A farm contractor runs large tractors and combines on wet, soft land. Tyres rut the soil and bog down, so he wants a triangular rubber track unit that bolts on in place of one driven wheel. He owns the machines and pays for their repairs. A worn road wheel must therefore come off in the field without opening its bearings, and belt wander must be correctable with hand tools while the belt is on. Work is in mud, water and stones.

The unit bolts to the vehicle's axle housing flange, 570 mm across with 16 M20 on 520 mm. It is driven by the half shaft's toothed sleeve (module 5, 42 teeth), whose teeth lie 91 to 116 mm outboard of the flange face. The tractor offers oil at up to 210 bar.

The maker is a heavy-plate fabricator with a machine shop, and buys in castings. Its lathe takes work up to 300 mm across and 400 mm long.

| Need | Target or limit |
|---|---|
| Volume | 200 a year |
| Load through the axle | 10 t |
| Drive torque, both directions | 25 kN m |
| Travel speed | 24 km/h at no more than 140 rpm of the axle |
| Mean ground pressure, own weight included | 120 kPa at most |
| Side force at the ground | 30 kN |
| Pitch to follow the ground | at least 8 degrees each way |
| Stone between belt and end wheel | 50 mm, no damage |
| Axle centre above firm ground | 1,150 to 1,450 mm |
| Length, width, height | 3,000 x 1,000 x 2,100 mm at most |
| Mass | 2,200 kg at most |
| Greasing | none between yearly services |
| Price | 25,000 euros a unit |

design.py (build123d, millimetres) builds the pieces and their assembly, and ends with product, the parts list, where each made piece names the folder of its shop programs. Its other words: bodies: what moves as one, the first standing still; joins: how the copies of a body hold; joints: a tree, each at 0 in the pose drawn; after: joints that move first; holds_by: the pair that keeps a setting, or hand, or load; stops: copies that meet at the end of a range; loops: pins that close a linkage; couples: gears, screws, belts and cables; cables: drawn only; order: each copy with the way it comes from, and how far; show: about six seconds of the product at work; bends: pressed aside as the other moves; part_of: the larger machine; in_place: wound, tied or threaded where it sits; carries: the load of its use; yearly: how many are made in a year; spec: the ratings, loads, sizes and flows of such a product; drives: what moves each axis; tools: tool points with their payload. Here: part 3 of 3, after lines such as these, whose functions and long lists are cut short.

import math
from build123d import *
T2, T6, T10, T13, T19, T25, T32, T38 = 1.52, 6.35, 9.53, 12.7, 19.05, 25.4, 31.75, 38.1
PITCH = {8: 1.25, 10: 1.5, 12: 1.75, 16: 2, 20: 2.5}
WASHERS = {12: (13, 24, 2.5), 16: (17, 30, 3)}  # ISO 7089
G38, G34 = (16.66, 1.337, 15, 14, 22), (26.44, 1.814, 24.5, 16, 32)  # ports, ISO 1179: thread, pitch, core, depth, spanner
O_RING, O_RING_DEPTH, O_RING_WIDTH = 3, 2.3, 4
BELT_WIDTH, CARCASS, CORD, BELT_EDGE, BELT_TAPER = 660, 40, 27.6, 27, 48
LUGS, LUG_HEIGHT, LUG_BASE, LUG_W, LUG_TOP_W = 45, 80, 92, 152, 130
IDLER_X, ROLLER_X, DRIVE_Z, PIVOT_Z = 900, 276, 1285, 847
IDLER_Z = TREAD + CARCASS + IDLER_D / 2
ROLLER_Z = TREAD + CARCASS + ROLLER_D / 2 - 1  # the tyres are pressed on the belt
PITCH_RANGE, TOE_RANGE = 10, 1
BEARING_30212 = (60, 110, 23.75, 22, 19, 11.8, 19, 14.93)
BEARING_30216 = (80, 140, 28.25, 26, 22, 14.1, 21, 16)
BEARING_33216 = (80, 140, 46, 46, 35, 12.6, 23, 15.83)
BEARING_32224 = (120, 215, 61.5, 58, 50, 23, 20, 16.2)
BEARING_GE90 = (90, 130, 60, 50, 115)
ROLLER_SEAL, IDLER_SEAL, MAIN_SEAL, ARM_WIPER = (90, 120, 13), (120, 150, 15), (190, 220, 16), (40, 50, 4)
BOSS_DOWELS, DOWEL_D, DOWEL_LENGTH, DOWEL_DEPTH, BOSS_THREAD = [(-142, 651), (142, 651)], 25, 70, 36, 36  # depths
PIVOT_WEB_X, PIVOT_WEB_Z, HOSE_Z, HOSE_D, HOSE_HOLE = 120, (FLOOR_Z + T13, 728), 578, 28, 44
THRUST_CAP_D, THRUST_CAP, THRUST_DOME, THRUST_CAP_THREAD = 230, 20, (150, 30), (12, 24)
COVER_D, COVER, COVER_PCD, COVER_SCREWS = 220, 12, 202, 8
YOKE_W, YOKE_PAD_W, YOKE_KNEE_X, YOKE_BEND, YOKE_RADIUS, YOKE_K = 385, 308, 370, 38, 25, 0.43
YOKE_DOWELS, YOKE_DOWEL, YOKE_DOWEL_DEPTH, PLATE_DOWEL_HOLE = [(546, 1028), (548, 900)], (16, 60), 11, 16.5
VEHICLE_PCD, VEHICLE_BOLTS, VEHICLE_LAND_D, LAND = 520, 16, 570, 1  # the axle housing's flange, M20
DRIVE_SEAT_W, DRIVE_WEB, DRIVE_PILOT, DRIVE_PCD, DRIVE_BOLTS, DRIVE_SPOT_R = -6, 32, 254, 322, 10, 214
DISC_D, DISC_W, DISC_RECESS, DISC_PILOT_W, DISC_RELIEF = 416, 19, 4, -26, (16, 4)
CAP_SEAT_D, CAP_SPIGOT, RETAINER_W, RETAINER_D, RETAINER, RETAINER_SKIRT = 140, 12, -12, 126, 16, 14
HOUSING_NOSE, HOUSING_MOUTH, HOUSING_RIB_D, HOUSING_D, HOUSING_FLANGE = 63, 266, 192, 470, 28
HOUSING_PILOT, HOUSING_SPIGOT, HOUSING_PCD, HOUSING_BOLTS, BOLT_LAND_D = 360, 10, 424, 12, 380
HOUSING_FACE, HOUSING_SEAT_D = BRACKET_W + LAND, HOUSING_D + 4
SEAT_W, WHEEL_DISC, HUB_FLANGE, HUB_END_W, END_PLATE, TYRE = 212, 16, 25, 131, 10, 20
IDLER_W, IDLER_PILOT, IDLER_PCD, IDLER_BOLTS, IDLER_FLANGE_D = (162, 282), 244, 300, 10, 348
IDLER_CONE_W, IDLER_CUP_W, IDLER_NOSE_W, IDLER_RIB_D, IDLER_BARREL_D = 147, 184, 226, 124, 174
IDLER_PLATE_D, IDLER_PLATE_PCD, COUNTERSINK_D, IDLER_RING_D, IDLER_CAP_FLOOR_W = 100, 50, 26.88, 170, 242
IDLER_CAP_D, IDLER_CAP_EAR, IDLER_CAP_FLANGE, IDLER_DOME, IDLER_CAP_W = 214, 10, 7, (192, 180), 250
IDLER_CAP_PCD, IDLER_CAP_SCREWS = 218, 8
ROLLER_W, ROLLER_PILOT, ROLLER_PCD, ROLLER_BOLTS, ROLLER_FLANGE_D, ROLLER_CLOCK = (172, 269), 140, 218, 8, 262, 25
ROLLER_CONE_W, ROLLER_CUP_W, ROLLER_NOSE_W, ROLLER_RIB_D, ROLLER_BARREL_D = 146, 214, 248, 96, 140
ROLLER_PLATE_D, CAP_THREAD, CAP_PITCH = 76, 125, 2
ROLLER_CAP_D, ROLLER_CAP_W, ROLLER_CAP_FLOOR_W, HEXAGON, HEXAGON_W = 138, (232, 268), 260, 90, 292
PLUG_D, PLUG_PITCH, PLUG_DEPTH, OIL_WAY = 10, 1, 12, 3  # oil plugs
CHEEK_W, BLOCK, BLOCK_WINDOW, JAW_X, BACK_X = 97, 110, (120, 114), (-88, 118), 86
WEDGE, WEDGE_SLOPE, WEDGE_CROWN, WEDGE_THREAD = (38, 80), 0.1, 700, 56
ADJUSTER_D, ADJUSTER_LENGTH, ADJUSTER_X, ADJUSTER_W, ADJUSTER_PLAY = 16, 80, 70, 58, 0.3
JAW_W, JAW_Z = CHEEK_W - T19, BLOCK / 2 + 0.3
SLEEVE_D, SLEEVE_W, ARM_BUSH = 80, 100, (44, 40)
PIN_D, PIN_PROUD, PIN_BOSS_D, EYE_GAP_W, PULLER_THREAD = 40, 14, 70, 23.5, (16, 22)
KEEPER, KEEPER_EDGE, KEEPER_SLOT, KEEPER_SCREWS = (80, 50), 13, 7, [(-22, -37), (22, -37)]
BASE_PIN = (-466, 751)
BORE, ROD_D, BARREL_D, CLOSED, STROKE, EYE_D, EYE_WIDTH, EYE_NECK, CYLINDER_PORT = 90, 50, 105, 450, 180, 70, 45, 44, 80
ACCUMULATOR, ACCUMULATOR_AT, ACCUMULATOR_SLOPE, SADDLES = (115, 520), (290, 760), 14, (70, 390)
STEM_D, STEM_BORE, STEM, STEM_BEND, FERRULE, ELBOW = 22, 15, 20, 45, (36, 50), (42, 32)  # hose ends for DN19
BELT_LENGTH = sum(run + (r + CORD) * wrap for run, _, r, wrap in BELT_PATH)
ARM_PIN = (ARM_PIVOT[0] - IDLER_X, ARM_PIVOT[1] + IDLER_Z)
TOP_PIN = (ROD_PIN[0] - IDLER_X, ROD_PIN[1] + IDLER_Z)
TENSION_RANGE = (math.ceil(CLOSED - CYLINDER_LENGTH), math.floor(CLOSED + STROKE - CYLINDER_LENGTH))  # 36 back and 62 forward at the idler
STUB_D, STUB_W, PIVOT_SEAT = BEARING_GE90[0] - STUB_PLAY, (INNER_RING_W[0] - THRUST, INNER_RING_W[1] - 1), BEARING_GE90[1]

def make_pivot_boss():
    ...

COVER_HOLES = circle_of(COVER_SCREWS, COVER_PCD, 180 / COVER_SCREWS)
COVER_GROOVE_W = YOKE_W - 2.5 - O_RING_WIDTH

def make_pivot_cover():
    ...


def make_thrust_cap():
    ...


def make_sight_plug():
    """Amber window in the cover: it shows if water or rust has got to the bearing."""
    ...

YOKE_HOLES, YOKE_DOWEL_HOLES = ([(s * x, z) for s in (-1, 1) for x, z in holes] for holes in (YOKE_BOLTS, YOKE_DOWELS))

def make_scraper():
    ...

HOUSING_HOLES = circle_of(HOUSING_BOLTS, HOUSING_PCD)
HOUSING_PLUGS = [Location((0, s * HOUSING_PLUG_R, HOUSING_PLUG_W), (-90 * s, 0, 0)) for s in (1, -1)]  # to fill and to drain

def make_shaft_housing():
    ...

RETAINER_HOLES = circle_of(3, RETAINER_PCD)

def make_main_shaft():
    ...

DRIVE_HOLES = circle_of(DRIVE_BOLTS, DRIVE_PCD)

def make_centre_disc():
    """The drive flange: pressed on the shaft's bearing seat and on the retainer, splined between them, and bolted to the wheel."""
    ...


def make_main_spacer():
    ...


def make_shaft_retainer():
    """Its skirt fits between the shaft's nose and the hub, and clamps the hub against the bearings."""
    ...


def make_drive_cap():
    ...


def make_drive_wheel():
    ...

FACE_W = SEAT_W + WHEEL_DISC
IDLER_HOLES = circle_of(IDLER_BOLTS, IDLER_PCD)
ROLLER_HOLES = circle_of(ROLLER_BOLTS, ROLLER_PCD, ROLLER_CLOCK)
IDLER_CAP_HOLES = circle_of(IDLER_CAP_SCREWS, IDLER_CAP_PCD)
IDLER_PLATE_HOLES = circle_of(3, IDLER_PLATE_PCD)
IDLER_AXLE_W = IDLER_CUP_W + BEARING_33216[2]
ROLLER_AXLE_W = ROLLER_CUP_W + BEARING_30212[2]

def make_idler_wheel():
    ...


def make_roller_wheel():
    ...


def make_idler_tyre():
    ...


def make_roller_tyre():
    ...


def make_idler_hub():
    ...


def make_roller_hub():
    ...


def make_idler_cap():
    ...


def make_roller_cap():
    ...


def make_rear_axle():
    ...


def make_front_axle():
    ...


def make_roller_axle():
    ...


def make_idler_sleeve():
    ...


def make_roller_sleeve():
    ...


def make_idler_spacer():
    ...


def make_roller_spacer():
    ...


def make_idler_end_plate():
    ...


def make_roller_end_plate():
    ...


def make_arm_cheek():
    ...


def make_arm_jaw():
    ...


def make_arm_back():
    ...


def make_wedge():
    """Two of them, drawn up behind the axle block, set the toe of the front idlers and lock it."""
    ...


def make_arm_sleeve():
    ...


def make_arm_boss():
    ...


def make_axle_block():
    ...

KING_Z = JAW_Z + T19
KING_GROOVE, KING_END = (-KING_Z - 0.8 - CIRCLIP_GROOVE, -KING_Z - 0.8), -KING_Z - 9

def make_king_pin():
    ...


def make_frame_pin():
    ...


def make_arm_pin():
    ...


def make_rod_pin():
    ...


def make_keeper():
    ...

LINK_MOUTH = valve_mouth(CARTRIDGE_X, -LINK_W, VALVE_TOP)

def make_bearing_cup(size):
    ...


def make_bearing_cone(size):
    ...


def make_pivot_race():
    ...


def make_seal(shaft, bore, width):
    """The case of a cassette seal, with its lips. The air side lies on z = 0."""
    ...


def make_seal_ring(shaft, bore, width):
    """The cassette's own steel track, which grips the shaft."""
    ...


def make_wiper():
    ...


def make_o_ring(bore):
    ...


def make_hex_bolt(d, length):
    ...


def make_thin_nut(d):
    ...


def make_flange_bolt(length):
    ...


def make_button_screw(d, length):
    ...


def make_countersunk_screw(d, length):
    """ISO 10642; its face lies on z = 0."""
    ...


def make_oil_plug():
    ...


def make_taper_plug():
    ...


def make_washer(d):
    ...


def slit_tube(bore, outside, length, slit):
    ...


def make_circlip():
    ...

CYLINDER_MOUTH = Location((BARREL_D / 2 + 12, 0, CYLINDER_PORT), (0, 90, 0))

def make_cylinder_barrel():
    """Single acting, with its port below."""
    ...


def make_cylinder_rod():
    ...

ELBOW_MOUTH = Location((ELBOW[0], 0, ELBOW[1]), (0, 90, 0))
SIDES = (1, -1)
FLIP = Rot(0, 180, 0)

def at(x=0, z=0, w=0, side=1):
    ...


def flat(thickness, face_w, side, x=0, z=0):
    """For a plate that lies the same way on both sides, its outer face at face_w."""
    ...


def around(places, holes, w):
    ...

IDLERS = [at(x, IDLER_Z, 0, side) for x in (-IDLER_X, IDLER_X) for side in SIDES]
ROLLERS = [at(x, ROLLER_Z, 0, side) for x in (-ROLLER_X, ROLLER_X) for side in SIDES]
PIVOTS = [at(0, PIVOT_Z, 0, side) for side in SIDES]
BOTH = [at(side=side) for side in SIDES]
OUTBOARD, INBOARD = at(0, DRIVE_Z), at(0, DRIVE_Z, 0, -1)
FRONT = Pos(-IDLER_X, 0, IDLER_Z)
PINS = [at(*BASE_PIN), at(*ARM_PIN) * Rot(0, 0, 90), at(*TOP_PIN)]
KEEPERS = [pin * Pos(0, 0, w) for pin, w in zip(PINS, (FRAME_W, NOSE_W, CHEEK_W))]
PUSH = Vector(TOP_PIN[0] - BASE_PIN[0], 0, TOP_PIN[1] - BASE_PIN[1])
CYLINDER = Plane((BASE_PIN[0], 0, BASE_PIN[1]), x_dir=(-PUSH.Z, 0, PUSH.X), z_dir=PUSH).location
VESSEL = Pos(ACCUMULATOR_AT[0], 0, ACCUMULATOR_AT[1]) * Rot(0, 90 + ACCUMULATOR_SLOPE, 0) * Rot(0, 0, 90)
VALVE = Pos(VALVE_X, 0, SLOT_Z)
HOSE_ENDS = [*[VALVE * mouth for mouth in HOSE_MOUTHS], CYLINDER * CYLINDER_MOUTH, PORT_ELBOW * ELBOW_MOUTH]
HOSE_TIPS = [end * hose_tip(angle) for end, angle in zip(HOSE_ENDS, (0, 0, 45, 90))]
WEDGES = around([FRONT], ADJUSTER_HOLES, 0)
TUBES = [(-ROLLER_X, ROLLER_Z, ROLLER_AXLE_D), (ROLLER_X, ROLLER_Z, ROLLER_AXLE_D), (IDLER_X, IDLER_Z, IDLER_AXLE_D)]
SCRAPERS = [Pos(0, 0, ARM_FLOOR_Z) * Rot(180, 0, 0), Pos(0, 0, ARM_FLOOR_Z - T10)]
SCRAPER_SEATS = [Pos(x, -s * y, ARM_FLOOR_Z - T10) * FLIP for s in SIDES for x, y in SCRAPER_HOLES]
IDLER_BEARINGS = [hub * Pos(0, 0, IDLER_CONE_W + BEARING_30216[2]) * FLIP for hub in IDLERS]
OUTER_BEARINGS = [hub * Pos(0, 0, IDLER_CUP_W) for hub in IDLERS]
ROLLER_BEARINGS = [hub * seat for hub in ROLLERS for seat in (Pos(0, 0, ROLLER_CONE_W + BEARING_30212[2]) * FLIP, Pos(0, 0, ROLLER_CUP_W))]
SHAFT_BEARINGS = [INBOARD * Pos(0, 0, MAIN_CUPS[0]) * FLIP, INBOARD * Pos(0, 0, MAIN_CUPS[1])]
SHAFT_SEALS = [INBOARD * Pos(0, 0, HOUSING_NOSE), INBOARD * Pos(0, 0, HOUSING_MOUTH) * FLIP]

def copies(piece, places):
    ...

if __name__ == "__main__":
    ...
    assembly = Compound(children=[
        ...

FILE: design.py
        *copies(make_flange_bolt(70), around(BOTH[:1], YOKE_HOLES, YOKE_PAD_W)),  # Yoke bolt
        *copies(make_pivot_boss(), PIVOTS),  # Pivot boss
        *copies(slit_tube(10, *YOKE_DOWEL, 2), around(BOTH[:1], YOKE_DOWEL_HOLES, YOKE_PAD_W - T19 + YOKE_DOWEL_DEPTH - 1 - YOKE_DOWEL[1])),  # Yoke dowel
        *copies(make_pivot_race(), PIVOTS),  # Pivot race
        *copies(make_o_ring(PIVOT_SEAT - 2 * O_RING_DEPTH), [p * Pos(0, 0, COVER_GROOVE_W + O_RING_WIDTH / 2) for p in PIVOTS]),  # Cover ring
        PIVOTS[0] * make_pivot_cover(),  # Pivot cover-1
        PIVOTS[0] * make_sight_plug(),  # Sight plug-1
        *copies(make_button_screw(8, 25), around(PIVOTS[:1], COVER_HOLES, YOKE_W + COVER)),  # Cover screw
        PIVOTS[1] * make_thrust_cap(),  # Thrust cap-1
        *copies(make_hex_bolt(12, 40), around(PIVOTS[1:], COVER_HOLES, YOKE_W + THRUST_CAP)),  # Thrust bolt
        *copies(make_scraper(), SCRAPERS),  # Scraper
        *copies(make_washer(12), SCRAPER_SEATS),  # Scraper washer
        *copies(make_hex_bolt(12, 30), [seat * Pos(0, 0, WASHERS[12][2]) for seat in SCRAPER_SEATS]),  # Scraper bolt
        *copies(make_taper_plug(), [mouth * Pos(0, 0, -0.5) for mouth in (*[INBOARD * plug for plug in HOUSING_PLUGS], VALVE * LINK_MOUTH)]),  # Taper plug
        INBOARD * make_shaft_housing(),  # Shaft housing-1
        *copies(make_hex_bolt(20, 60), [p * FLIP for p in around([INBOARD], HOUSING_HOLES, HOUSING_FACE - HOUSING_FLANGE)]),  # Housing bolt
        *copies(make_bearing_cup(BEARING_32224), SHAFT_BEARINGS),  # Main cup
        *copies(make_bearing_cone(BEARING_32224), SHAFT_BEARINGS),  # Main cone
        *copies(make_seal(*MAIN_SEAL), SHAFT_SEALS),  # Main seal
        *copies(make_seal_ring(*MAIN_SEAL), SHAFT_SEALS),  # Main seal ring

        INBOARD * make_main_shaft(),  # Main shaft-1
        INBOARD * make_main_spacer(),  # Main spacer-1
        OUTBOARD * Rot(0, 0, 180) * make_centre_disc(),  # Centre disc-1
        OUTBOARD * Pos(0, 0, RETAINER_W) * make_shaft_retainer(),  # Shaft retainer-1
        *copies(make_hex_bolt(20, 55), around([OUTBOARD], RETAINER_HOLES, RETAINER_W + RETAINER_SKIRT + RETAINER)),  # Retainer bolt
        OUTBOARD * Pos(0, 0, DISC_W - DISC_RECESS) * make_drive_cap(),  # Drive cap-1
        OUTBOARD * make_drive_wheel(),  # Drive wheel-1
        *copies(make_hex_bolt(20, 55), [p * Rot(0, 0, 30) for p in around([OUTBOARD], DRIVE_HOLES, DISC_W)]),  # Drive bolt

        *copies(make_arm_cheek(), [flat(T19, CHEEK_W, side, -IDLER_X, IDLER_Z) for side in SIDES]),  # Arm cheek
        *copies(make_arm_jaw(), [FRONT * Pos(0, 0, z) for z in (JAW_Z, -KING_Z)]),  # Arm jaw
        FRONT * Pos(BACK_X, 0, 0) * Rot(0, 90, 0) * make_arm_back(),  # Arm back-1
        at(*ARM_PIN) * make_arm_sleeve(),  # Arm sleeve-1
        *copies(slit_tube(PIN_D, *ARM_BUSH, 0.45), [at(*ARM_PIN, SLEEVE_W - ARM_WIPER[2] - ARM_BUSH[1] - 2, side) for side in SIDES]),  # Arm bush
        *copies(make_wiper(), [at(*ARM_PIN, SLEEVE_W - ARM_WIPER[2] - 0.5, side) for side in SIDES]),  # Arm wiper
        *copies(make_arm_boss(), [at(*TOP_PIN, EYE_GAP_W, side) for side in SIDES]),  # Arm boss
        IDLERS[0] * make_axle_block(),  # Axle block-1
        FRONT * make_king_pin(),  # King pin-1
        FRONT * Pos(0, 0, KING_GROOVE[0] + 0.05) * make_circlip(),  # Circlip-1
        *copies(make_wedge(), WEDGES),  # Wedge
        *copies(make_washer(ADJUSTER_D), [w * Pos(0, 0, KING_Z) for w in WEDGES]),  # Adjusting washer
        *copies(make_thin_nut(ADJUSTER_D), [w * Pos(0, 0, JAW_Z - ADJUSTER_PLAY) * FLIP for w in WEDGES]),  # Adjusting nut
        *copies(make_hex_bolt(ADJUSTER_D, ADJUSTER_LENGTH), [w * Pos(0, 0, KING_Z + WASHERS[ADJUSTER_D][2]) for w in WEDGES]),  # Adjusting screw
        CYLINDER * make_cylinder_barrel(),  # Cylinder barrel-1
        CYLINDER * Pos(0, 0, PUSH.length - CLOSED) * make_cylinder_rod(),  # Cylinder rod-1
        PINS[0] * make_frame_pin(),  # Frame pin-1
        PINS[1] * make_arm_pin(),  # Arm pin-1
        PINS[2] * make_rod_pin(),  # Rod pin-1
        *copies(make_keeper(), KEEPERS),  # Keeper
        *copies(make_button_screw(10, 20), around(KEEPERS, KEEPER_SCREWS, T6)),  # Keeper screw

        IDLERS[0] * make_front_axle(),  # Front axle-1
        IDLERS[2] * make_rear_axle(),  # Rear axle-1
        *copies(make_roller_axle(), ROLLERS[::2]),  # Roller axle
        *copies(make_hex_bolt(16, 25), [Pos(x, 0, z - d / 2 - 25) * FLIP for x, z, d in TUBES]),  # Axle bolt

        *copies(make_idler_sleeve(), IDLERS),  # Idler sleeve
        *copies(make_idler_spacer(), IDLERS),  # Idler spacer
        *copies(make_idler_hub(), IDLERS),  # Idler hub
        *copies(make_bearing_cup(BEARING_30216), IDLER_BEARINGS),  # Idler cup
        *copies(make_bearing_cone(BEARING_30216), IDLER_BEARINGS),  # Idler cone
        *copies(make_bearing_cup(BEARING_33216), OUTER_BEARINGS),  # Outer cup
        *copies(make_bearing_cone(BEARING_33216), OUTER_BEARINGS),  # Outer cone
        *copies(make_seal(*IDLER_SEAL), [p * Pos(0, 0, HUB_END_W) for p in IDLERS]),  # Idler seal
        *copies(make_seal_ring(*IDLER_SEAL), [p * Pos(0, 0, HUB_END_W) for p in IDLERS]),  # Idler seal ring
        *copies(make_idler_end_plate(), [p * Pos(0, 0, IDLER_AXLE_W) for p in IDLERS]),  # Idler end plate
        *copies(make_countersunk_screw(12, 30), around(IDLERS, IDLER_PLATE_HOLES, IDLER_AXLE_W + END_PLATE)),  # Idler end bolt
        *copies(make_o_ring(IDLER_RING_D), [p * Pos(0, 0, IDLER_NOSE_W - O_RING_DEPTH + O_RING / 2) for p in IDLERS]),  # Idler ring
        *copies(make_idler_cap(), IDLERS),  # Idler cap
        *copies(make_button_screw(8, 20), around(IDLERS, IDLER_CAP_HOLES, IDLER_NOSE_W + IDLER_CAP_FLANGE)),  # Cap screw
        *copies(make_idler_wheel(), IDLERS),  # Idler wheel
        *copies(make_idler_tyre(), IDLERS),  # Idler tyre

        *copies(make_roller_sleeve(), ROLLERS),  # Roller sleeve
        *copies(make_roller_spacer(), ROLLERS),  # Roller spacer
        *copies(make_roller_hub(), ROLLERS),  # Roller hub
        *copies(make_bearing_cup(BEARING_30212), ROLLER_BEARINGS),  # Roller cup
        *copies(make_bearing_cone(BEARING_30212), ROLLER_BEARINGS),  # Roller cone
        *copies(make_seal(*ROLLER_SEAL), [p * Pos(0, 0, HUB_END_W) for p in ROLLERS]),  # Roller seal
        *copies(make_seal_ring(*ROLLER_SEAL), [p * Pos(0, 0, HUB_END_W) for p in ROLLERS]),  # Roller seal ring
        *copies(make_roller_end_plate(), [p * Pos(0, 0, ROLLER_AXLE_W) for p in ROLLERS]),  # Roller end plate
        *copies(make_hex_bolt(16, 35), [p * Pos(0, 0, ROLLER_AXLE_W + END_PLATE) for p in ROLLERS]),  # Roller end bolt
        *copies(make_o_ring(CAP_THREAD - 2 * O_RING_DEPTH), [p * Pos(0, 0, ROLLER_CAP_W[0] + O_RING_WIDTH / 2) for p in ROLLERS]),  # Roller ring
        *copies(make_roller_cap(), ROLLERS),  # Roller cap
        *copies(make_roller_wheel(), ROLLERS),  # Roller wheel
        *copies(make_roller_tyre(), ROLLERS),  # Roller tyre

        *copies(make_oil_plug(), around(IDLERS, [(0, 0)], IDLER_CAP_W) + around(ROLLERS, [(0, 0)], HEXAGON_W)),  # Oil plug
        *copies(make_flange_bolt(40), [p * Rot(0, 0, 30) for p in around(IDLERS, IDLER_HOLES, FACE_W) + around(ROLLERS, ROLLER_HOLES, FACE_W)]),  # Wheel bolt
    ])


def named(piece, first=1, last=None):
    return [f"{piece}-{k}" for k in range(first, (last or first) + 1)]


def made(name, material, finish, **more):
    return {name: {"folder": name.lower().replace(" ", "_"), "material": material, "finish": finish, **more}}


def bought(name, what, finish, **more):
    return {name: {"bought": what, "finish": finish, **more}}


def thread(male, d, pitch, start, end):
    return {"male": male, "d": d, "pitch": pitch, "from": list(start), "to": list(end)}

def flange_bolt(name, length, finish):
    return bought(name, f"hex flange bolt M20 x {length}, class 10.9, zinc flake, DIN 6921", finish, material="steel, class 10.9",
                  grams=round(125 + 2.2 * length), threads=[thread(True, 20, PITCH[20], (0, 0, -4), (0, 0, -length))])


def bearing(name, code, size, cup_grams, cone_grams):
    what = f"taper roller bearing {code}, {size[0]} x {size[1]} x {size[2]}"
    return {**bought(f"{name} cup", what, "ground steel", material="bearing steel 100Cr6", grams=cup_grams),
            **bought(f"{name} cone", what, "ground steel", material="bearing steel 100Cr6", grams=cone_grams)}


def seal(name, size, grams):
    what = "cassette seal for mud {} x {} x {}, steel case, nbr lips".format(*size)
    return {**bought(f"{name} seal", what, "black rubber", material="rubber NBR", grams=0.6 * grams),
            **bought(f"{name} seal ring", what, "ground steel", material="steel", grams=0.4 * grams)}


def fitting(name, what, size, grams, *ports):
    stud = thread(True, *size[:2], (0, 0, 0), (0, 0, 2 - size[3]))
    return bought(name, what, "zinc steel", material="steel", grams=grams, threads=[stud, *map(port_thread, ports)])


def port_thread(mouth):
    return thread(False, *G34[:2], mouth.position, (mouth * Pos(0, 0, -G34[3])).position)


def axis_of(place):
    return list(Plane(place).z_dir)


def put(names, way, travel, **more):
    return {"put": [names] if isinstance(names, str) else names, "from": list(way), "travel": travel, **more}


def group(name, first, *steps):
    return {"group": name, "steps": [{"put": [first]}, *steps]}


def hose(start, end, body, *between):
    ends = [(tip.position, Plane(tip).z_dir) for tip in (start, end)]
    return {"d": HOSE_D, "finish": "black rubber", "through": [["frame", list(ends[0][0]), list(ends[0][1])], *[["frame", p, way] for p, way in between],
                                                           [body, list(ends[1][0]), list(-ends[1][1])]]}


# The iron is EN-GJS-500-7. 42CrMo4 bar, forgings and castings are quenched and tempered to 28 HRC before they are machined,
PLATE, IRON, CAST_STEEL, ALLOY = "structural steel S355", "ductile iron", "cast steel", "alloy steel 42CrMo4"
GREY, BLACK, DARK, ASH, BRIGHT = "#4a525c paint", "#1b1b1c paint", "#2b2b2c paint", "#7c7c7c paint", "#e6e6e6 paint"
CYLINDER_NAME = f"hydraulic cylinder {BORE}/{ROD_D} x {STROKE}, single acting, eye ends for {PIN_D} mm pins, G3/4, 210 bar"
PIVOT_NAME = "spherical plain bearing GE 90 TXE-2LS, {} x {} x {}, PTFE fabric, triple-lip seals, maintenance-free".format(*BEARING_GE90)
OUT, IN, ABOVE, BELOW, AHEAD, BEHIND = (0, -1, 0), (0, 1, 0), (0, 0, 1), (0, 0, -1), (-1, 0, 0), (1, 0, 0)
WAYS = (OUT, IN)

# Each wheel: its body, its kind, its number, where it is and what carries it
WHEELS = [(f"{end} {side} {kind.lower()}", kind, 2 * e + s + 1, (x * (2 * e - 1), 0, z), "front axle" if (kind, e) == ("Idler", 0) else "frame")
          for kind, x, z in (("Idler", IDLER_X, IDLER_Z), ("Roller", ROLLER_X, ROLLER_Z))
          for e, end in enumerate(("front", "rear")) for s, side in enumerate(("outer", "inner"))]


def wheel_bolts(kind, n):
    count, before = (IDLER_BOLTS, 0) if kind == "Idler" else (ROLLER_BOLTS, 4 * IDLER_BOLTS)
    return named("Wheel bolt", before + count * (n - 1) + 1, before + count * n)


def cap_screws_of(kind, n):
    return named("Cap screw", IDLER_CAP_SCREWS * (n - 1) + 1, IDLER_CAP_SCREWS * n) if kind == "Idler" else []


def end_bolts(kind, n):
    return named("Idler end bolt", 3 * n - 2, 3 * n) if kind == "Idler" else named("Roller end bolt", n)


def plug_of(kind, n):
    return f"Oil plug-{n + 4 * (kind == 'Roller')}"


def axle_of(kind, n):
    return f"Roller axle-{(n + 1) // 2}" if kind == "Roller" else "Front axle-1" if n < 3 else "Rear axle-1"


def races(kind, part, n):
    """The inner and the outer bearing's cup or cone."""
    return [f"Idler {part}-{n}", f"Outer {part}-{n}"] if kind == "Idler" else named(f"Roller {part}", 2 * n - 1, 2 * n)


def turning(kind, n):
    return [*[f"{kind} {part}-{n}" for part in ("hub", "seal", "ring", "cap", "wheel", "tyre")], *races(kind, "cup", n),
            plug_of(kind, n), *cap_screws_of(kind, n), *wheel_bolts(kind, n)]


def hub_steps(kind, n):
    out, inward = WAYS[(n - 1) % 2], WAYS[n % 2]
    inner, outer = map(list, zip(races(kind, "cup", n), races(kind, "cone", n)))
    return [put(f"{kind} sleeve-{n}", out, 130),
            group(f"{kind} hub {n}", f"{kind} hub-{n}", put(inner, inward, 70), put([f"{kind} seal-{n}", f"{kind} seal ring-{n}"], inward, 30)),
            put(f"@{kind} hub {n}", out, 140), put(f"{kind} spacer-{n}", out, 100), put(outer, out, 70),
            put(f"{kind} end plate-{n}", out, 40), put(end_bolts(kind, n), out, 60),
            put(f"{kind} ring-{n}", out, 50), put(f"{kind} cap-{n}", out, 50), *([put(cap_screws_of(kind, n), out, 40)] if kind == "Idler" else []),
            put(plug_of(kind, n), out, 20)]


def wheel_steps(kind, n):
    out = WAYS[(n - 1) % 2]
    return [group(f"{kind} wheel {n}", f"{kind} wheel-{n}", {"put": [f"{kind} tyre-{n}"], "in_place": "poured"}),
            put(f"@{kind} wheel {n}", out, 200), put(wheel_bolts(kind, n), out, 110)]


def keeper_steps(pin, n):
    way = Vector(0, 0, -1) if n != 2 else Vector(1, 0, 0)
    return [put(pin, OUT, 310), {"put": [f"Keeper-{n}"], "path": [list(way * 12), [0, -60, 0]]}, put(named("Keeper screw", 2 * n - 1, 2 * n), OUT, 40)]


CROSS_PLATES = ["Nose web-1", *named("Pivot web", 1, 2), "Valve shelf-1", *named("Saddle", 1, 2)]
BETWEEN_PLATES = ["Frame floor-1", "Nose floor-1", *CROSS_PLATES, *named("Roller tube", 1, 2), "Idler tube-1"]
ON_PLATES = ("Frame boss", "Nose doubler", "Side rib", "Cap strip")
BETWEEN_CHEEKS = [*named("Arm jaw", 1, 2), "Arm back-1", "Arm sleeve-1"]
SADDLE_UP = list(Plane(VESSEL).y_dir)
# Degrees on an adjusting screw: out, until the axle can swing through its whole toe; in, until the wedge meets it there
BACK_OFF, TAKE_UP = -2520, 1220
ADJUSTER_SIDES = list(zip((1, 2), ("outer", "inner"), ("inner", "outer"), (-TOE_RANGE, TOE_RANGE), WEDGES))

product = {
    "name": "Triangular rubber track unit",
    "yearly": 200,
    "part_of": "tractor",
    "pieces": {
        **{k: v for name in ("Side plate", "Slot rim", "Nose doubler", "Side rib", "Cap strip", "Frame floor", "Nose floor", "Nose web",
                             "Pivot web", "Valve shelf", "Front cap", "Rear cap", "Stop block", "Roller tube", "Idler tube", "Cylinder boss", "Saddle",
                             "Arm end plate", "Adjusting plate", "Yoke", "Yoke doubler", "Pivot boss", "Pivot cover")
           for k, v in made(name, PLATE, GREY).items()},
        **{k: v for name in ("Arm cheek", "Arm jaw", "Arm back", "Arm sleeve", "Arm boss", "Axle block", "Saddle clamp", "Scraper", "Drive cap",
                             "Hose guard", "Arm shell", "Arm liner", "Arm floor", "Inboard bracket", "Brace hoop", "Brace wall", "Brace floor", "Brace lid",
                             "Thrust cap")
           for k, v in made(name, PLATE, BLACK).items()},
        **made("Wedge", "steel C45", "zinc steel", threads=[thread(False, ADJUSTER_D, PITCH[ADJUSTER_D], (0, 0, WEDGE[1] / 2), (0, 0, WEDGE[1] / 2 - WEDGE_THREAD))]),
        **{k: v for name in ("Main spacer", "Idler spacer", "Roller spacer") for k, v in made(name, PLATE, "ground steel").items()},
        **made("Stop pad", "rubber NR", "black rubber"),
        **made("Pad sleeve", PLATE, "zinc steel"),
        **made("Yoke shim", "steel DC01", GREY),
        **made("Valve block", "steel C45", "zinc steel"),
        **made("Frame boss", CAST_STEEL, GREY),
        **made("Trunnion bracket", ALLOY, GREY),
        **made("Thrust washer", "steel C45", "ground steel"),
        **made("Pivot end plate", ALLOY, "blackened steel"),
        **made("Sight plug", "acrylic", "#ffaa0d plastic"),
        **made("Shaft housing", IRON, BLACK),
        **made("Main shaft", ALLOY, "ground steel"),
        **made("Centre disc", ALLOY, BLACK),
        **made("Shaft retainer", ALLOY, "blackened steel"),
        **made("Drive wheel", IRON, BLACK),
        **made("King pin", ALLOY, "ground steel"),
        **made("Frame pin", ALLOY, ASH),
        **made("Arm pin", ALLOY, ASH),
        **made("Rod pin", ALLOY, ASH),
        **made("Keeper", PLATE, ASH),
        **made("Front axle", ALLOY, "ground steel"),
        **made("Rear axle", ALLOY, "ground steel"),
        **made("Roller axle", ALLOY, "ground steel"),
        **made("Idler sleeve", "steel C45", DARK),
        **made("Roller sleeve", "steel C45", DARK),
        **made("Idler end plate", ALLOY, "blackened steel"),
        **made("Roller end plate", ALLOY, "blackened steel"),
        **made("Idler hub", IRON, DARK),
        **made("Roller hub", IRON, DARK, threads=[thread(True, CAP_THREAD, CAP_PITCH, (0, 0, ROLLER_NOSE_W), (0, 0, ROLLER_CAP_W[0] + O_RING_WIDTH))]),
        **made("Idler cap", PLATE, DARK),
        **made("Roller cap", PLATE, DARK, threads=[thread(False, CAP_THREAD, CAP_PITCH, (0, 0, ROLLER_CAP_W[0] + 5), (0, 0, ROLLER_NOSE_W + 3))]),
        **made("Idler wheel", IRON, DARK),
        **made("Roller wheel", IRON, DARK),
        **made("Idler tyre", "rubber NR", "#303031 rubber"),
        **made("Roller tyre", "rubber NR", "#303031 rubber"),
        **bought("Belt", f"endless rubber track belt {BELT_WIDTH} wide, {BELT_LENGTH:.0f} on its steel cord, {LUGS} lugs, chevron tread", "#3a3a3b rubber",
                 material="rubber NR", grams=500000),
        **bought("Cylinder barrel", CYLINDER_NAME, BLACK, material="steel", grams=10900, threads=[port_thread(CYLINDER_MOUTH)]),
        **bought("Cylinder rod", CYLINDER_NAME, "chrome", material="steel, hard chromed", grams=7500),
        **bought("Accumulator", "hydraulic piston accumulator 3 l, 250 bar, nitrogen at 70 bar, G3/4", DARK, material="steel", grams=16000,
                 threads=[port_thread(Pos(0, 0, ACCUMULATOR[1]))]),
        **fitting("Hose end", "crimped hydraulic hose end DN19, straight, G3/4 swivel stud, 215 bar", G34, 300),
        **fitting("Hose bend", "crimped hydraulic hose end DN19, 45 degrees, G3/4 swivel stud, 215 bar", G34, 360),
        **fitting("Hose elbow", "crimped hydraulic hose end DN19, 90 degrees, G3/4 swivel stud, 215 bar", G34, 420),
        **fitting("Port elbow", "adjustable hydraulic street elbow G3/4, 250 bar", G34, 380, ELBOW_MOUTH),
        **fitting("Fill coupling", "hydraulic quick coupling with check valve and 1 mm orifice, ISO 7241 A, G3/8, 300 bar", G38, 110),
        **fitting("Return coupling", "hydraulic quick coupling, ISO 7241 A, G3/8, 300 bar", G38, 110),
        **fitting("Test point", "hydraulic gauge test point M16x2 with cap, G3/8, 400 bar", G38, 85),
        **fitting("Bleed valve", "hydraulic needle valve cartridge G3/8, 350 bar", G38, 90),
        **fitting("Reducing valve", "hydraulic pressure reducing cartridge G3/8, seated, non-relieving, 350 bar, set to 90 bar", G38, 190),
        **fitting("Relief valve", "hydraulic relief valve cartridge G3/8, 350 bar, set to 170 bar", G38, 190),
        **bought("Pivot ball", PIVOT_NAME, "chrome", material="bearing steel 100Cr6", grams=1400),
        **bought("Pivot race", PIVOT_NAME, "blackened steel", material="bearing steel 100Cr6", grams=1300),
        **bearing("Main", 32224, BEARING_32224, 3000, 6200),
        **bearing("Idler", 30216, BEARING_30216, 528, 1072),
        **bearing("Outer", 33216, BEARING_33216, 900, 2000),
        **bearing("Roller", 30212, BEARING_30212, 290, 590),
        **seal("Main", MAIN_SEAL, 650),
        **seal("Idler", IDLER_SEAL, 400),
        **seal("Roller", ROLLER_SEAL, 250),
        **bought("Arm wiper", "pin wiper seal {} x {} x {}, steel case, nbr".format(*ARM_WIPER), "black rubber", material="rubber NBR", grams=8),
        **bought("Cover ring", f"ORING {PIVOT_SEAT - 2 * O_RING_DEPTH:g}x{O_RING}", "black rubber"),
        **bought("Idler ring", f"ORING {IDLER_RING_D}x{O_RING}", "black rubber"),
        **bought("Roller ring", f"ORING {CAP_THREAD - 2 * O_RING_DEPTH:g}x{O_RING}", "black rubber"),
        **flange_bolt("Wheel bolt", 40, "#9a9a9a paint"),
        **flange_bolt("Yoke bolt", 70, BRIGHT),
        **flange_bolt("Trunnion bolt", 70, BRIGHT),
        **bought("Drive bolt", "ISO4017 M20x55", "#707070 paint"),
        **bought("Housing bolt", "ISO4017 M20x60", BLACK),
        **bought("Adjusting screw", f"ISO4017 M{ADJUSTER_D}x{ADJUSTER_LENGTH}", "zinc steel"),
        **bought("Adjusting washer", f"ISO7089 M{ADJUSTER_D}", "zinc steel"),
        **bought("Adjusting nut", f"ISO4035 M{ADJUSTER_D}", "zinc steel"),
        **bought("Retainer bolt", "ISO4017 M20x55", "zinc steel"),
        **bought("Roller end bolt", "ISO4017 M16x35", "zinc steel"),
        **bought("Axle bolt", "ISO4017 M16x25", "zinc steel"),
        **bought("Clamp bolt", "ISO4017 M12x50", "zinc steel"),
        **bought("Thrust bolt", "ISO4017 M12x40", "zinc steel"),
        **bought("Pivot end bolt", "ISO4017 M12x35", "zinc steel"),
        **bought("Idler end bolt", "ISO10642 M12x30", "zinc steel"),
        **bought("Scraper bolt", "ISO4017 M12x30", "zinc steel"),
        **bought("Scraper washer", "ISO7089 M12", "zinc steel"),
        **bought("Pad screw", "ISO4762 M12x30", "zinc steel"),
        **bought("Pad washer", "ISO7089 M12", "zinc steel"),
        **bought("Block screw", "ISO4762 M8x80", "zinc steel"),
        **bought("Keeper screw", "ISO7380 M10x20", ASH),
        **bought("Cover screw", "ISO7380 M8x25", GREY),
        **bought("Cap screw", "ISO7380 M8x20", DARK),
        **bought("Oil plug", "screw plug M10x1 with captive NBR seal, ISO 9974-4, hexagon socket 5", DARK, material="mild steel S235", grams=8,
                 threads=[thread(True, PLUG_D, PLUG_PITCH, (0, 0, -1.5), (0, 0, -8))]),
        **bought("Taper plug", "taper screw plug DIN906 M10x1 with thread sealant, hexagon socket 5", "zinc steel", material="mild steel S235", grams=4.2,
                 threads=[thread(True, PLUG_D, PLUG_PITCH, (0, 0, 0), (0, 0, -8))]),
        **bought("Grommet", f"rubber grommet, slit, {HOSE_D + 1} bore, for a {HOSE_HOLE} hole in {T13} plate", "black rubber", material="rubber NBR", grams=22),
        **bought("Spring dowel", f"slotted spring pin ISO 8752 {DOWEL_D} x {DOWEL_LENGTH}, heavy duty", "blackened steel", material="spring steel", grams=165),
        **bought("Yoke dowel", "slotted spring pin ISO 8752 {} x {}, heavy duty".format(*YOKE_DOWEL), "blackened steel", material="spring steel", grams=56),
        **bought("Arm bush", "wrapped composite bush 40 x 44 x 40", "tin-plated steel",
                 material="mild steel strip with sintered bronze and PTFE lining", grams=79),
        **bought("Circlip", "shaft circlip DIN 471 30 x 1.5, groove 28.6 x 1.6", "blackened spring steel", material="spring steel", grams=3.2, flexible=True),
    },
    "bodies": {
        "frame": ["Side plate-1"],
        "support": ["Inboard bracket-1", "Brace hoop-1", "Yoke-1", "Yoke doubler-1", "Shaft housing-1", "Pivot cover-1", "Sight plug-1", "Thrust cap-1",
                    *named("Yoke bolt", 1, 14), *named("Housing bolt", 1, HOUSING_BOLTS), *named("Cover screw", 1, COVER_SCREWS),
                    *named("Thrust bolt", 1, COVER_SCREWS), *named("Yoke dowel", 1, 4), *named("Scraper bolt", 1, 4), *named("Scraper washer", 1, 4),
                    *[c for piece in ("Arm shell", "Arm liner", "Arm floor", "Arm end plate", "Brace wall", "Brace floor", "Brace lid", "Yoke shim",
                                      "Adjusting plate", "Pivot boss", "Pivot race", "Cover ring", "Scraper", "Main cup", "Main seal", "Taper plug")
                      for c in named(piece, 1, 2)]],
        "drive wheel": ["Drive wheel-1", "Main shaft-1", "Main spacer-1", "Centre disc-1", "Shaft retainer-1", "Drive cap-1", *named("Main cone", 1, 2),
                        *named("Main seal ring", 1, 2), *named("Retainer bolt", 1, 3), *named("Drive bolt", 1, DRIVE_BOLTS)],
        "tension arm": [*BETWEEN_CHEEKS, "Rod pin-1", "Keeper-3", *named("Keeper screw", 5, 6),
                        *[c for piece in ("Arm cheek", "Arm bush", "Arm wiper", "Arm boss", "Adjusting washer") for c in named(piece, 1, 2)]],
        "barrel": ["Cylinder barrel-1", "Hose bend-1"],
        "rod": ["Cylinder rod-1"],
        "front axle": ["Axle block-1", "Front axle-1", "King pin-1", "Circlip-1", *named("Idler end bolt", 1, 6),
                       *[c for piece in ("Idler sleeve", "Idler seal ring", "Idler spacer", "Idler cone", "Outer cone", "Idler end plate")
                         for c in named(piece, 1, 2)]],
        "outer adjuster": ["Adjusting screw-1", "Adjusting nut-1"], "outer wedge": ["Wedge-1"],
        "inner adjuster": ["Adjusting screw-2", "Adjusting nut-2"], "inner wedge": ["Wedge-2"],
        **{body: turning(kind, n) for body, kind, n, _, _ in WHEELS},
    },
    # Bolts from M16 up are of class 10.9. Every screw is fitted with thread locker, except the adjusting screws in their wedges, which lock themselves.
    # Each of these has a nut bonded on under the jaw, so that it pushes its wedge loose as well as drawing it up.
    # Hydraulic fittings seal on their ports with captive rings, ISO 1179-2.
    "joins": [  # MAG welds; the arms' shells, liners and floors are bevelled and welded through at the bracket, but drawn square
        *[[member, plate, "weld"] for plate in named("Side plate", 1, 2) for member in (*BETWEEN_PLATES, "Front cap-1", "Rear cap-1", "Hose guard-1")],
        *[[f"{piece}-{n}", f"Side plate-{n}", "weld"] for n in (1, 2) for piece in (*ON_PLATES, "Cylinder boss")],
        *[[f"Stop block-{n}", "Front cap-1" if n < 3 else "Rear cap-1", "weld"] for n in range(1, 5)],
        *[[f"Slot rim-{n}", f"Side plate-{(n + 1) // 2}", "weld"] for n in range(1, 5)],
        *[[member, cheek, "weld"] for cheek in named("Arm cheek", 1, 2) for member in BETWEEN_CHEEKS],
        *[[f"Arm boss-{n}", f"Arm cheek-{n}", "weld"] for n in (1, 2)], *[["Arm back-1", jaw, "weld"] for jaw in named("Arm jaw", 1, 2)],
        *[[f"Arm shell-{n}", other, "weld"] for n in (1, 2) for other in (f"Arm liner-{n}", f"Arm floor-{n}", f"Arm end plate-{n}")],
        *[[f"{piece}-{n}", "Inboard bracket-1", "weld"] for n in (1, 2) for piece in ("Arm shell", "Arm liner", "Arm floor", "Brace wall", "Brace floor")],
        *[[f"{a}-{n}", f"{b}-{n}", "weld"] for n in (1, 2)
          for a, b in (("Arm floor", "Arm end plate"), ("Brace wall", "Brace floor"), ("Brace wall", "Brace lid"), ("Brace floor", "Brace lid"))],
        *[[part, "Brace hoop-1", "weld"] for piece in ("Brace wall", "Brace floor", "Brace lid") for part in named(piece, 1, 2)],
        ["Brace hoop-1", "Inboard bracket-1", "weld"], ["Pivot boss-2", "Inboard bracket-1", "weld"],
        ["Yoke doubler-1", "Yoke-1", "weld"], ["Pivot boss-1", "Yoke-1", "weld"], ["Pivot boss-1", "Yoke doubler-1", "weld"],
        *[[f"Pivot race-{n}", f"Pivot boss-{n}", "press"] for n in (1, 2)], ["Sight plug-1", "Pivot cover-1", "glue"],
        *[[f"{a}-{n}", f"{b}-{(n + 1) // 2}", "press"] for n in range(1, 5)
          for a, b in (("Spring dowel", "Frame boss"), ("Spring dowel", "Trunnion bracket"), ("Pad sleeve", "Stop pad"))],
        *[[f"Yoke dowel-{n}", plate, "press"] for n in range(1, 5) for plate in (f"Arm end plate-{2 if n < 3 else 1}", "Yoke-1")],
        *[[f"{a}-{n}", b, "press"] for n in (1, 2) for a, b in (("Arm bush", "Arm sleeve-1"), ("Arm wiper", "Arm sleeve-1"), ("Main cup", "Shaft housing-1"),
                                                               ("Main seal", "Shaft housing-1"), ("Main cone", "Main shaft-1"))],
        *[[part, "Main shaft-1", "press"] for part in ("Main seal ring-2", "Centre disc-1", "Shaft retainer-1")],
        *[[part, "Centre disc-1", "press"] for part in ("Main seal ring-1", "Shaft retainer-1", "Drive cap-1")], ["Circlip-1", "King pin-1", "snap"],
        *[["Accumulator-1", f"Saddle clamp-{n}", "clamp"] for n in (1, 2)], *[[f"Adjusting nut-{n}", f"Adjusting screw-{n}", "glue"] for n in (1, 2)],
        *[[part, f"{kind} hub-{n}", "press"] for _, kind, n, _, _ in WHEELS for part in (f"{kind} seal-{n}", *races(kind, "cup", n))],
        *[[f"{kind} sleeve-{n}", part, "press"] for _, kind, n, _, _ in WHEELS for part in (axle_of(kind, n), f"{kind} seal ring-{n}")],
        *[[f"{kind} tyre-{n}", f"{kind} wheel-{n}", "overmould"] for _, kind, n, _, _ in WHEELS],
    ],
    "joints": [
        {"name": "pitch", "type": "hinge", "on": "frame", "moves": "support", "at": [0, 0, PIVOT_Z], "axis": IN,
         "range": [-PITCH_RANGE, PITCH_RANGE], "holds_by": "load"},
        {"name": "drive", "type": "hinge", "on": "support", "moves": "drive wheel", "at": [0, 0, DRIVE_Z], "axis": OUT},
        {"name": "tension", "type": "slide", "on": "barrel", "moves": "rod", "at": [TOP_PIN[0], 0, TOP_PIN[1]], "axis": list(PUSH.normalized()),
         "range": list(TENSION_RANGE)},
        {"name": "cylinder swing", "type": "hinge", "on": "frame", "moves": "barrel", "at": [BASE_PIN[0], 0, BASE_PIN[1]], "axis": IN},
        {"name": "arm swing", "type": "hinge", "on": "frame", "moves": "tension arm", "at": [ARM_PIN[0], 0, ARM_PIN[1]], "axis": IN},
        # The screws' heads face up between the idlers, beside the cylinder's rod: a socket on a long bar reaches them with the belt on
        *[{"name": f"{side} adjuster", "type": "hinge", "on": "tension arm", "moves": f"{side} adjuster", "at": list(place.position), "axis": BELOW,
           "range": [BACK_OFF, TAKE_UP], "after": {f"{other} adjuster": BACK_OFF, "alignment": toe}, "holds_by": [f"Adjusting screw-{n}", f"Wedge-{n}"]}
          for n, side, other, toe, place in ADJUSTER_SIDES],
        *[{"name": f"{side} wedge", "type": "slide", "on": "tension arm", "moves": f"{side} wedge", "at": list(place.position), "axis": ABOVE}
          for _, side, _, _, place in ADJUSTER_SIDES],
        {"name": "alignment", "type": "hinge", "on": "tension arm", "moves": "front axle", "at": list(FRONT.position), "axis": ABOVE,
         "range": [-TOE_RANGE, TOE_RANGE], "after": {"outer adjuster": BACK_OFF, "inner adjuster": BACK_OFF}, "holds_by": ["Wedge-1", "Axle block-1"]},
        *[{"name": body, "type": "hinge", "on": carrier, "moves": body, "at": list(centre), "axis": OUT} for body, _, _, centre, carrier in WHEELS],
    ],
    "loops": [{"between": ["rod", "tension arm"], "at": [TOP_PIN[0], 0, TOP_PIN[1]], "axis": IN}],
    "stops": [{"joint": "pitch", "at": PITCH_RANGE, "between": ["Arm floor-1", "Stop block-3"]},
              {"joint": "pitch", "at": -PITCH_RANGE, "between": ["Arm floor-2", "Stop block-1"]}],
    "bends": [["Stop pad-2", "Arm floor-1"], ["Stop pad-1", "Arm floor-2"]],
    # At a pitch stop the running lugs clear the arm by 17, and by 5 with the tensioner at the end of its recoil too.
    "couples": [*[{"follows": body, "drive": "drive", "between": [f"{kind} tyre-{n}", "Drive wheel-1"], "belt": "Belt-1"} for body, kind, n, _, _ in WHEELS],
                *[{"follows": f"{side} wedge", "drive": f"{side} adjuster", "ratio": PITCH[ADJUSTER_D] / 360, "between": [f"Wedge-{n}", f"Adjusting screw-{n}"]}
                  for n, side, *_ in ADJUSTER_SIDES]],
    # The rated wheel load acts in the belt's middle plane, as a tyre's does: the vehicle's axle takes the moment of the offset flange.
    # The belt pulls the drive wheel down with 92 kN more (130 at the rated torque), so each pivot carries 96 kN (115).
    "tools": [{"on": "Inboard bracket-1", "at": [0, 0, DRIVE_Z], "payload_kg": 10000}],
    "carries": [{"on": ["Inboard bracket-1"], "newtons": 100000}, {"on": ["Drive wheel-1"], "newtons": 130000}],
    # The vehicle's axle drives, brakes and senses the wheel. The cylinder gives 57 kN at its 90 bar charge (60 kN in each strand, 99 kN at
    # the idler) and 108 kN where the relief valve opens; a full recoil raises the pressure to 117 bar, and 35 more at 1 m/s.
    "drives": [{"joint": "tension", "by": ["Cylinder barrel-1", "Cylinder rod-1"], "rated": 57000, "peak": 108000, "speed": 50}],
    # There is no electric supply. Oil: tractor's remote valve, up to 210 bar > fill coupling, orifice and check valve > reducing valve, 90 bar >
    # gallery > hose 1 to the cylinder, hose 2 to the accumulator. Relief and bleed valve > return coupling > tractor's tank; that line stays coupled.
    # The hoses are DN19, EN 857 2SC, 215 bar, and bend no tighter than their 200 radius.
    "cables": [
        hose(HOSE_TIPS[0], HOSE_TIPS[2], "barrel", ([PIVOT_WEB_X, 0, HOSE_Z], AHEAD), ([-PIVOT_WEB_X, 0, HOSE_Z], AHEAD), ([-310, 0, 564], AHEAD)),
        hose(HOSE_TIPS[1], HOSE_TIPS[3], "frame"),
    ],
    "order": [
        {"put": ["Side plate-2"]}, put("Cylinder boss-2", OUT, 100), put(named("Roller tube", 1, 2) + ["Idler tube-1"], OUT, 280),
        put("Frame floor-1", OUT, 260), put("Nose floor-1", OUT, 260), put(CROSS_PLATES, OUT, 260),
        group("outer plate", "Side plate-1", put("Cylinder boss-1", IN, 100)), put("@outer plate", OUT, 150),
        put(["Front cap-1", "Rear cap-1", "Hose guard-1"], ABOVE, 80), put(named("Stop block", 1, 4), ABOVE, 30),
        *[put([*[f"{piece}-{n}" for piece in ON_PLATES], *named("Slot rim", 2 * n - 1, 2 * n)], WAYS[n - 1], 100) for n in (1, 2)],
        put(named("Grommet", 1, 2), AHEAD, 30),
        group("valve block", "Valve block-1", put(["Taper plug-3"], ABOVE, 20), put(["Reducing valve-1", "Relief valve-1"], ABOVE, 50),
              put(["Test point-1", "Bleed valve-1"], OUT, 50), put(["Fill coupling-1", "Return coupling-1"], IN, 30)),
        {"put": ["@valve block"], "path": [[-50, 0, 0], [0, 0, 300]]}, put(named("Block screw", 1, 2), ABOVE, 260),
        {"put": ["Hose end-1"], "path": [[-17, 0, 0], [0, 0, 260]]}, {"put": ["Hose end-2"], "path": [[55, 0, 0], [0, 0, 100], [200, 0, 60]]},
        group("accumulator", "Accumulator-1", put("Port elbow-1", axis_of(VESSEL), 30)), put("@accumulator", axis_of(VESSEL), 800),
        put(named("Saddle clamp", 1, 2), SADDLE_UP, 200), put(named("Clamp bolt", 1, 4), SADDLE_UP, 200),
        {"put": ["Hose elbow-1"], "path": [list(Plane(HOSE_ENDS[3]).z_dir * 20), [0, 0, -250]]},
        {"group": "cylinder", "steps": [{"put": ["Cylinder barrel-1", "Cylinder rod-1"]}, put("Hose bend-1", axis_of(HOSE_ENDS[2]), 30)]},
        put("@cylinder", AHEAD, 600), *keeper_steps("Frame pin-1", 1),
        group("tension arm", "Arm cheek-2", put(["Arm boss-2", "Arm sleeve-1", *named("Arm jaw", 1, 2)], OUT, 220), put("Arm back-1", OUT, 220),
              group("outer cheek", "Arm cheek-1", put("Arm boss-1", IN, 70)), put("@outer cheek", OUT, 100),
              *[put(f"{piece}-{n}", WAYS[n - 1], 60) for piece in ("Arm bush", "Arm wiper") for n in (1, 2)],
              put(named("Wedge", 1, 2), AHEAD, 220), put(named("Adjusting nut", 1, 2), AHEAD, 220),
              put(named("Adjusting washer", 1, 2), ABOVE, 130), put(named("Adjusting screw", 1, 2), ABOVE, 200),
              group("front axle", "Axle block-1", put("Front axle-1", OUT, 400)), put("@front axle", OUT, 380),
              put("King pin-1", ABOVE, 300), put("Circlip-1", BELOW, 20)),
        put("@tension arm", AHEAD, 300), *keeper_steps("Arm pin-1", 2), *keeper_steps("Rod pin-1", 3),
        put([*named("Roller axle", 1, 2), "Rear axle-1"], OUT, 420), put(named("Axle bolt", 1, 3), BELOW, 60),
        *[step for _, kind, n, _, _ in WHEELS for step in hub_steps(kind, n)],
        *[step for n in (1, 2) for step in (group(f"pad {n}", f"Stop pad-{n}", put(named("Pad sleeve", 2 * n - 1, 2 * n), BELOW, 30)),
                                            put(f"@pad {n}", ABOVE, 50))],
        put(named("Pad washer", 1, 4), ABOVE, 70), put(named("Pad screw", 1, 4), ABOVE, 90),
        *[step for _, kind, n, _, _ in WHEELS[3::2] for step in wheel_steps(kind, n)],
        # The bracket's lands and bores are milled when its boss and braces are welded; the arms and their end plates follow in a jig
        group("support", "Inboard bracket-1", put("Pivot boss-2", OUT, 90), put("Brace hoop-1", IN, 100),
              put(named("Brace floor", 1, 2), IN, 100), put(named("Brace wall", 1, 2), IN, 100), put(named("Brace lid", 1, 2), IN, 30),
              *[step for n in (1, 2) for step in (group(f"arm {n}", f"Arm shell-{n}", put(f"Arm floor-{n}", BELOW, 100)), put(f"@arm {n}", OUT, 50))],
              put(named("Arm liner", 1, 2), ABOVE, 60), put(named("Arm end plate", 1, 2), OUT, 50),
              put(["Pivot race-2", "Pivot ball-2"], IN, 80),
              group("trunnion", "Trunnion bracket-2", put("Thrust washer-1", IN, 80)), put("@trunnion", OUT, 90),
              put("Pivot end plate-1", IN, 30), put(named("Pivot end bolt", 1, 3), IN, 50),
              group("thrust cap", "Thrust cap-1", put("Cover ring-2", OUT, 20)), put("@thrust cap", IN, 40), put(named("Thrust bolt", 1, COVER_SCREWS), IN, 50),
              # A tube through the housing backs the inboard cone while the shaft is pressed into it
              group("drive shaft", "Shaft housing-1", put(["Main cup-2", "Main cone-2"], IN, 200), put(["Main seal-2", "Main seal ring-2"], IN, 130),
                    put("Main shaft-1", IN, 380), put("Main spacer-1", OUT, 190), put(["Main cup-1", "Main cone-1"], OUT, 170),
                    put(["Main seal-1", "Main seal ring-1"], OUT, 100), put("Taper plug-1", ABOVE, 20), put("Taper plug-2", BELOW, 20)),
              put("@drive shaft", OUT, 60), put(named("Housing bolt", 1, HOUSING_BOLTS), OUT, 90),
              group("drive wheel", "Drive wheel-1", put("Centre disc-1", OUT, 380), put(named("Drive bolt", 1, DRIVE_BOLTS), OUT, 320)),
              put("@drive wheel", OUT, 560), put("Shaft retainer-1", OUT, 300), put(named("Retainer bolt", 1, 3), OUT, 320), put("Drive cap-1", OUT, 280),
              put(named("Scraper", 1, 2), BELOW, 100), put(named("Scraper washer", 1, 4), BELOW, 100), put(named("Scraper bolt", 1, 4), BELOW, 100)),
        put("@support", ABOVE, 420), put(named("Spring dowel", 3, 4), IN, 260), put(named("Trunnion bolt", 9, 16), IN, 260),
        put("Trunnion bracket-1", OUT, 130), put(named("Spring dowel", 1, 2), OUT, 220), put(named("Trunnion bolt", 1, 8), OUT, 220),
        put(named("Yoke dowel", 1, 4), OUT, 40), put(named("Yoke shim", 1, 2), OUT, 50), put(named("Adjusting plate", 1, 2), OUT, 60),
        group("yoke", "Yoke-1", put("Yoke doubler-1", IN, 100), put("Pivot boss-1", IN, 90), put(["Pivot race-1", "Pivot ball-1"], OUT, 80)),
        put("@yoke", OUT, 120), put(named("Yoke bolt", 1, 14), OUT, 170),
        group("cover", "Pivot cover-1", put("Sight plug-1", OUT, 30), put("Cover ring-1", IN, 20)),
        put("@cover", OUT, 30), put(named("Cover screw", 1, COVER_SCREWS), OUT, 40),
        # The belt is endless. It goes on from outboard with both front idlers and the outer wheels off, which leaves 400 of slack where
        # its lugs need 160 to cross the drive wheel's rim. The wheels then go in beside the lugs, with the cylinder drawn in
        {"put": ["Belt-1"], "in_place": "wound"},
        *[step for _, kind, n, _, _ in (WHEELS[1], *WHEELS[::2]) for step in wheel_steps(kind, n)],
    ],
    "show": [
        {"move": {"tension": -60}, "seconds": 0.8},
        {"move": {"tension": 0}, "seconds": 0.8},
        {"move": {"drive": 240}, "seconds": 1.6, "steady": True},
        {"move": {"drive": 360, "pitch": 4}, "seconds": 0.8, "steady": True},
        {"move": {"drive": 600, "pitch": -4}, "seconds": 1.6, "steady": True},
        {"move": {"drive": 720, "pitch": 0}, "seconds": 0.8, "steady": True},
    ],
    "spec": {"grams": 2200000,
             "mates": [["Inboard bracket-1", f"PCD {VEHICLE_PCD}"], ["Valve block-1", "G3/8"], ["Valve block-1", "G3/4"]],
             "flows": [{"of": "hydraulic oil", "bar": 170, "bore": STEM_BORE,
                        **{way: list((tip * Pos(0, 0, -2)).position) for way, tip in zip(("in", "out"), HOSE_TIPS)}}],
             "loads": [{"joint": "drive", "newton_metres": 25000}, {"in": "Valve block-1", "bar": 170}]},
}
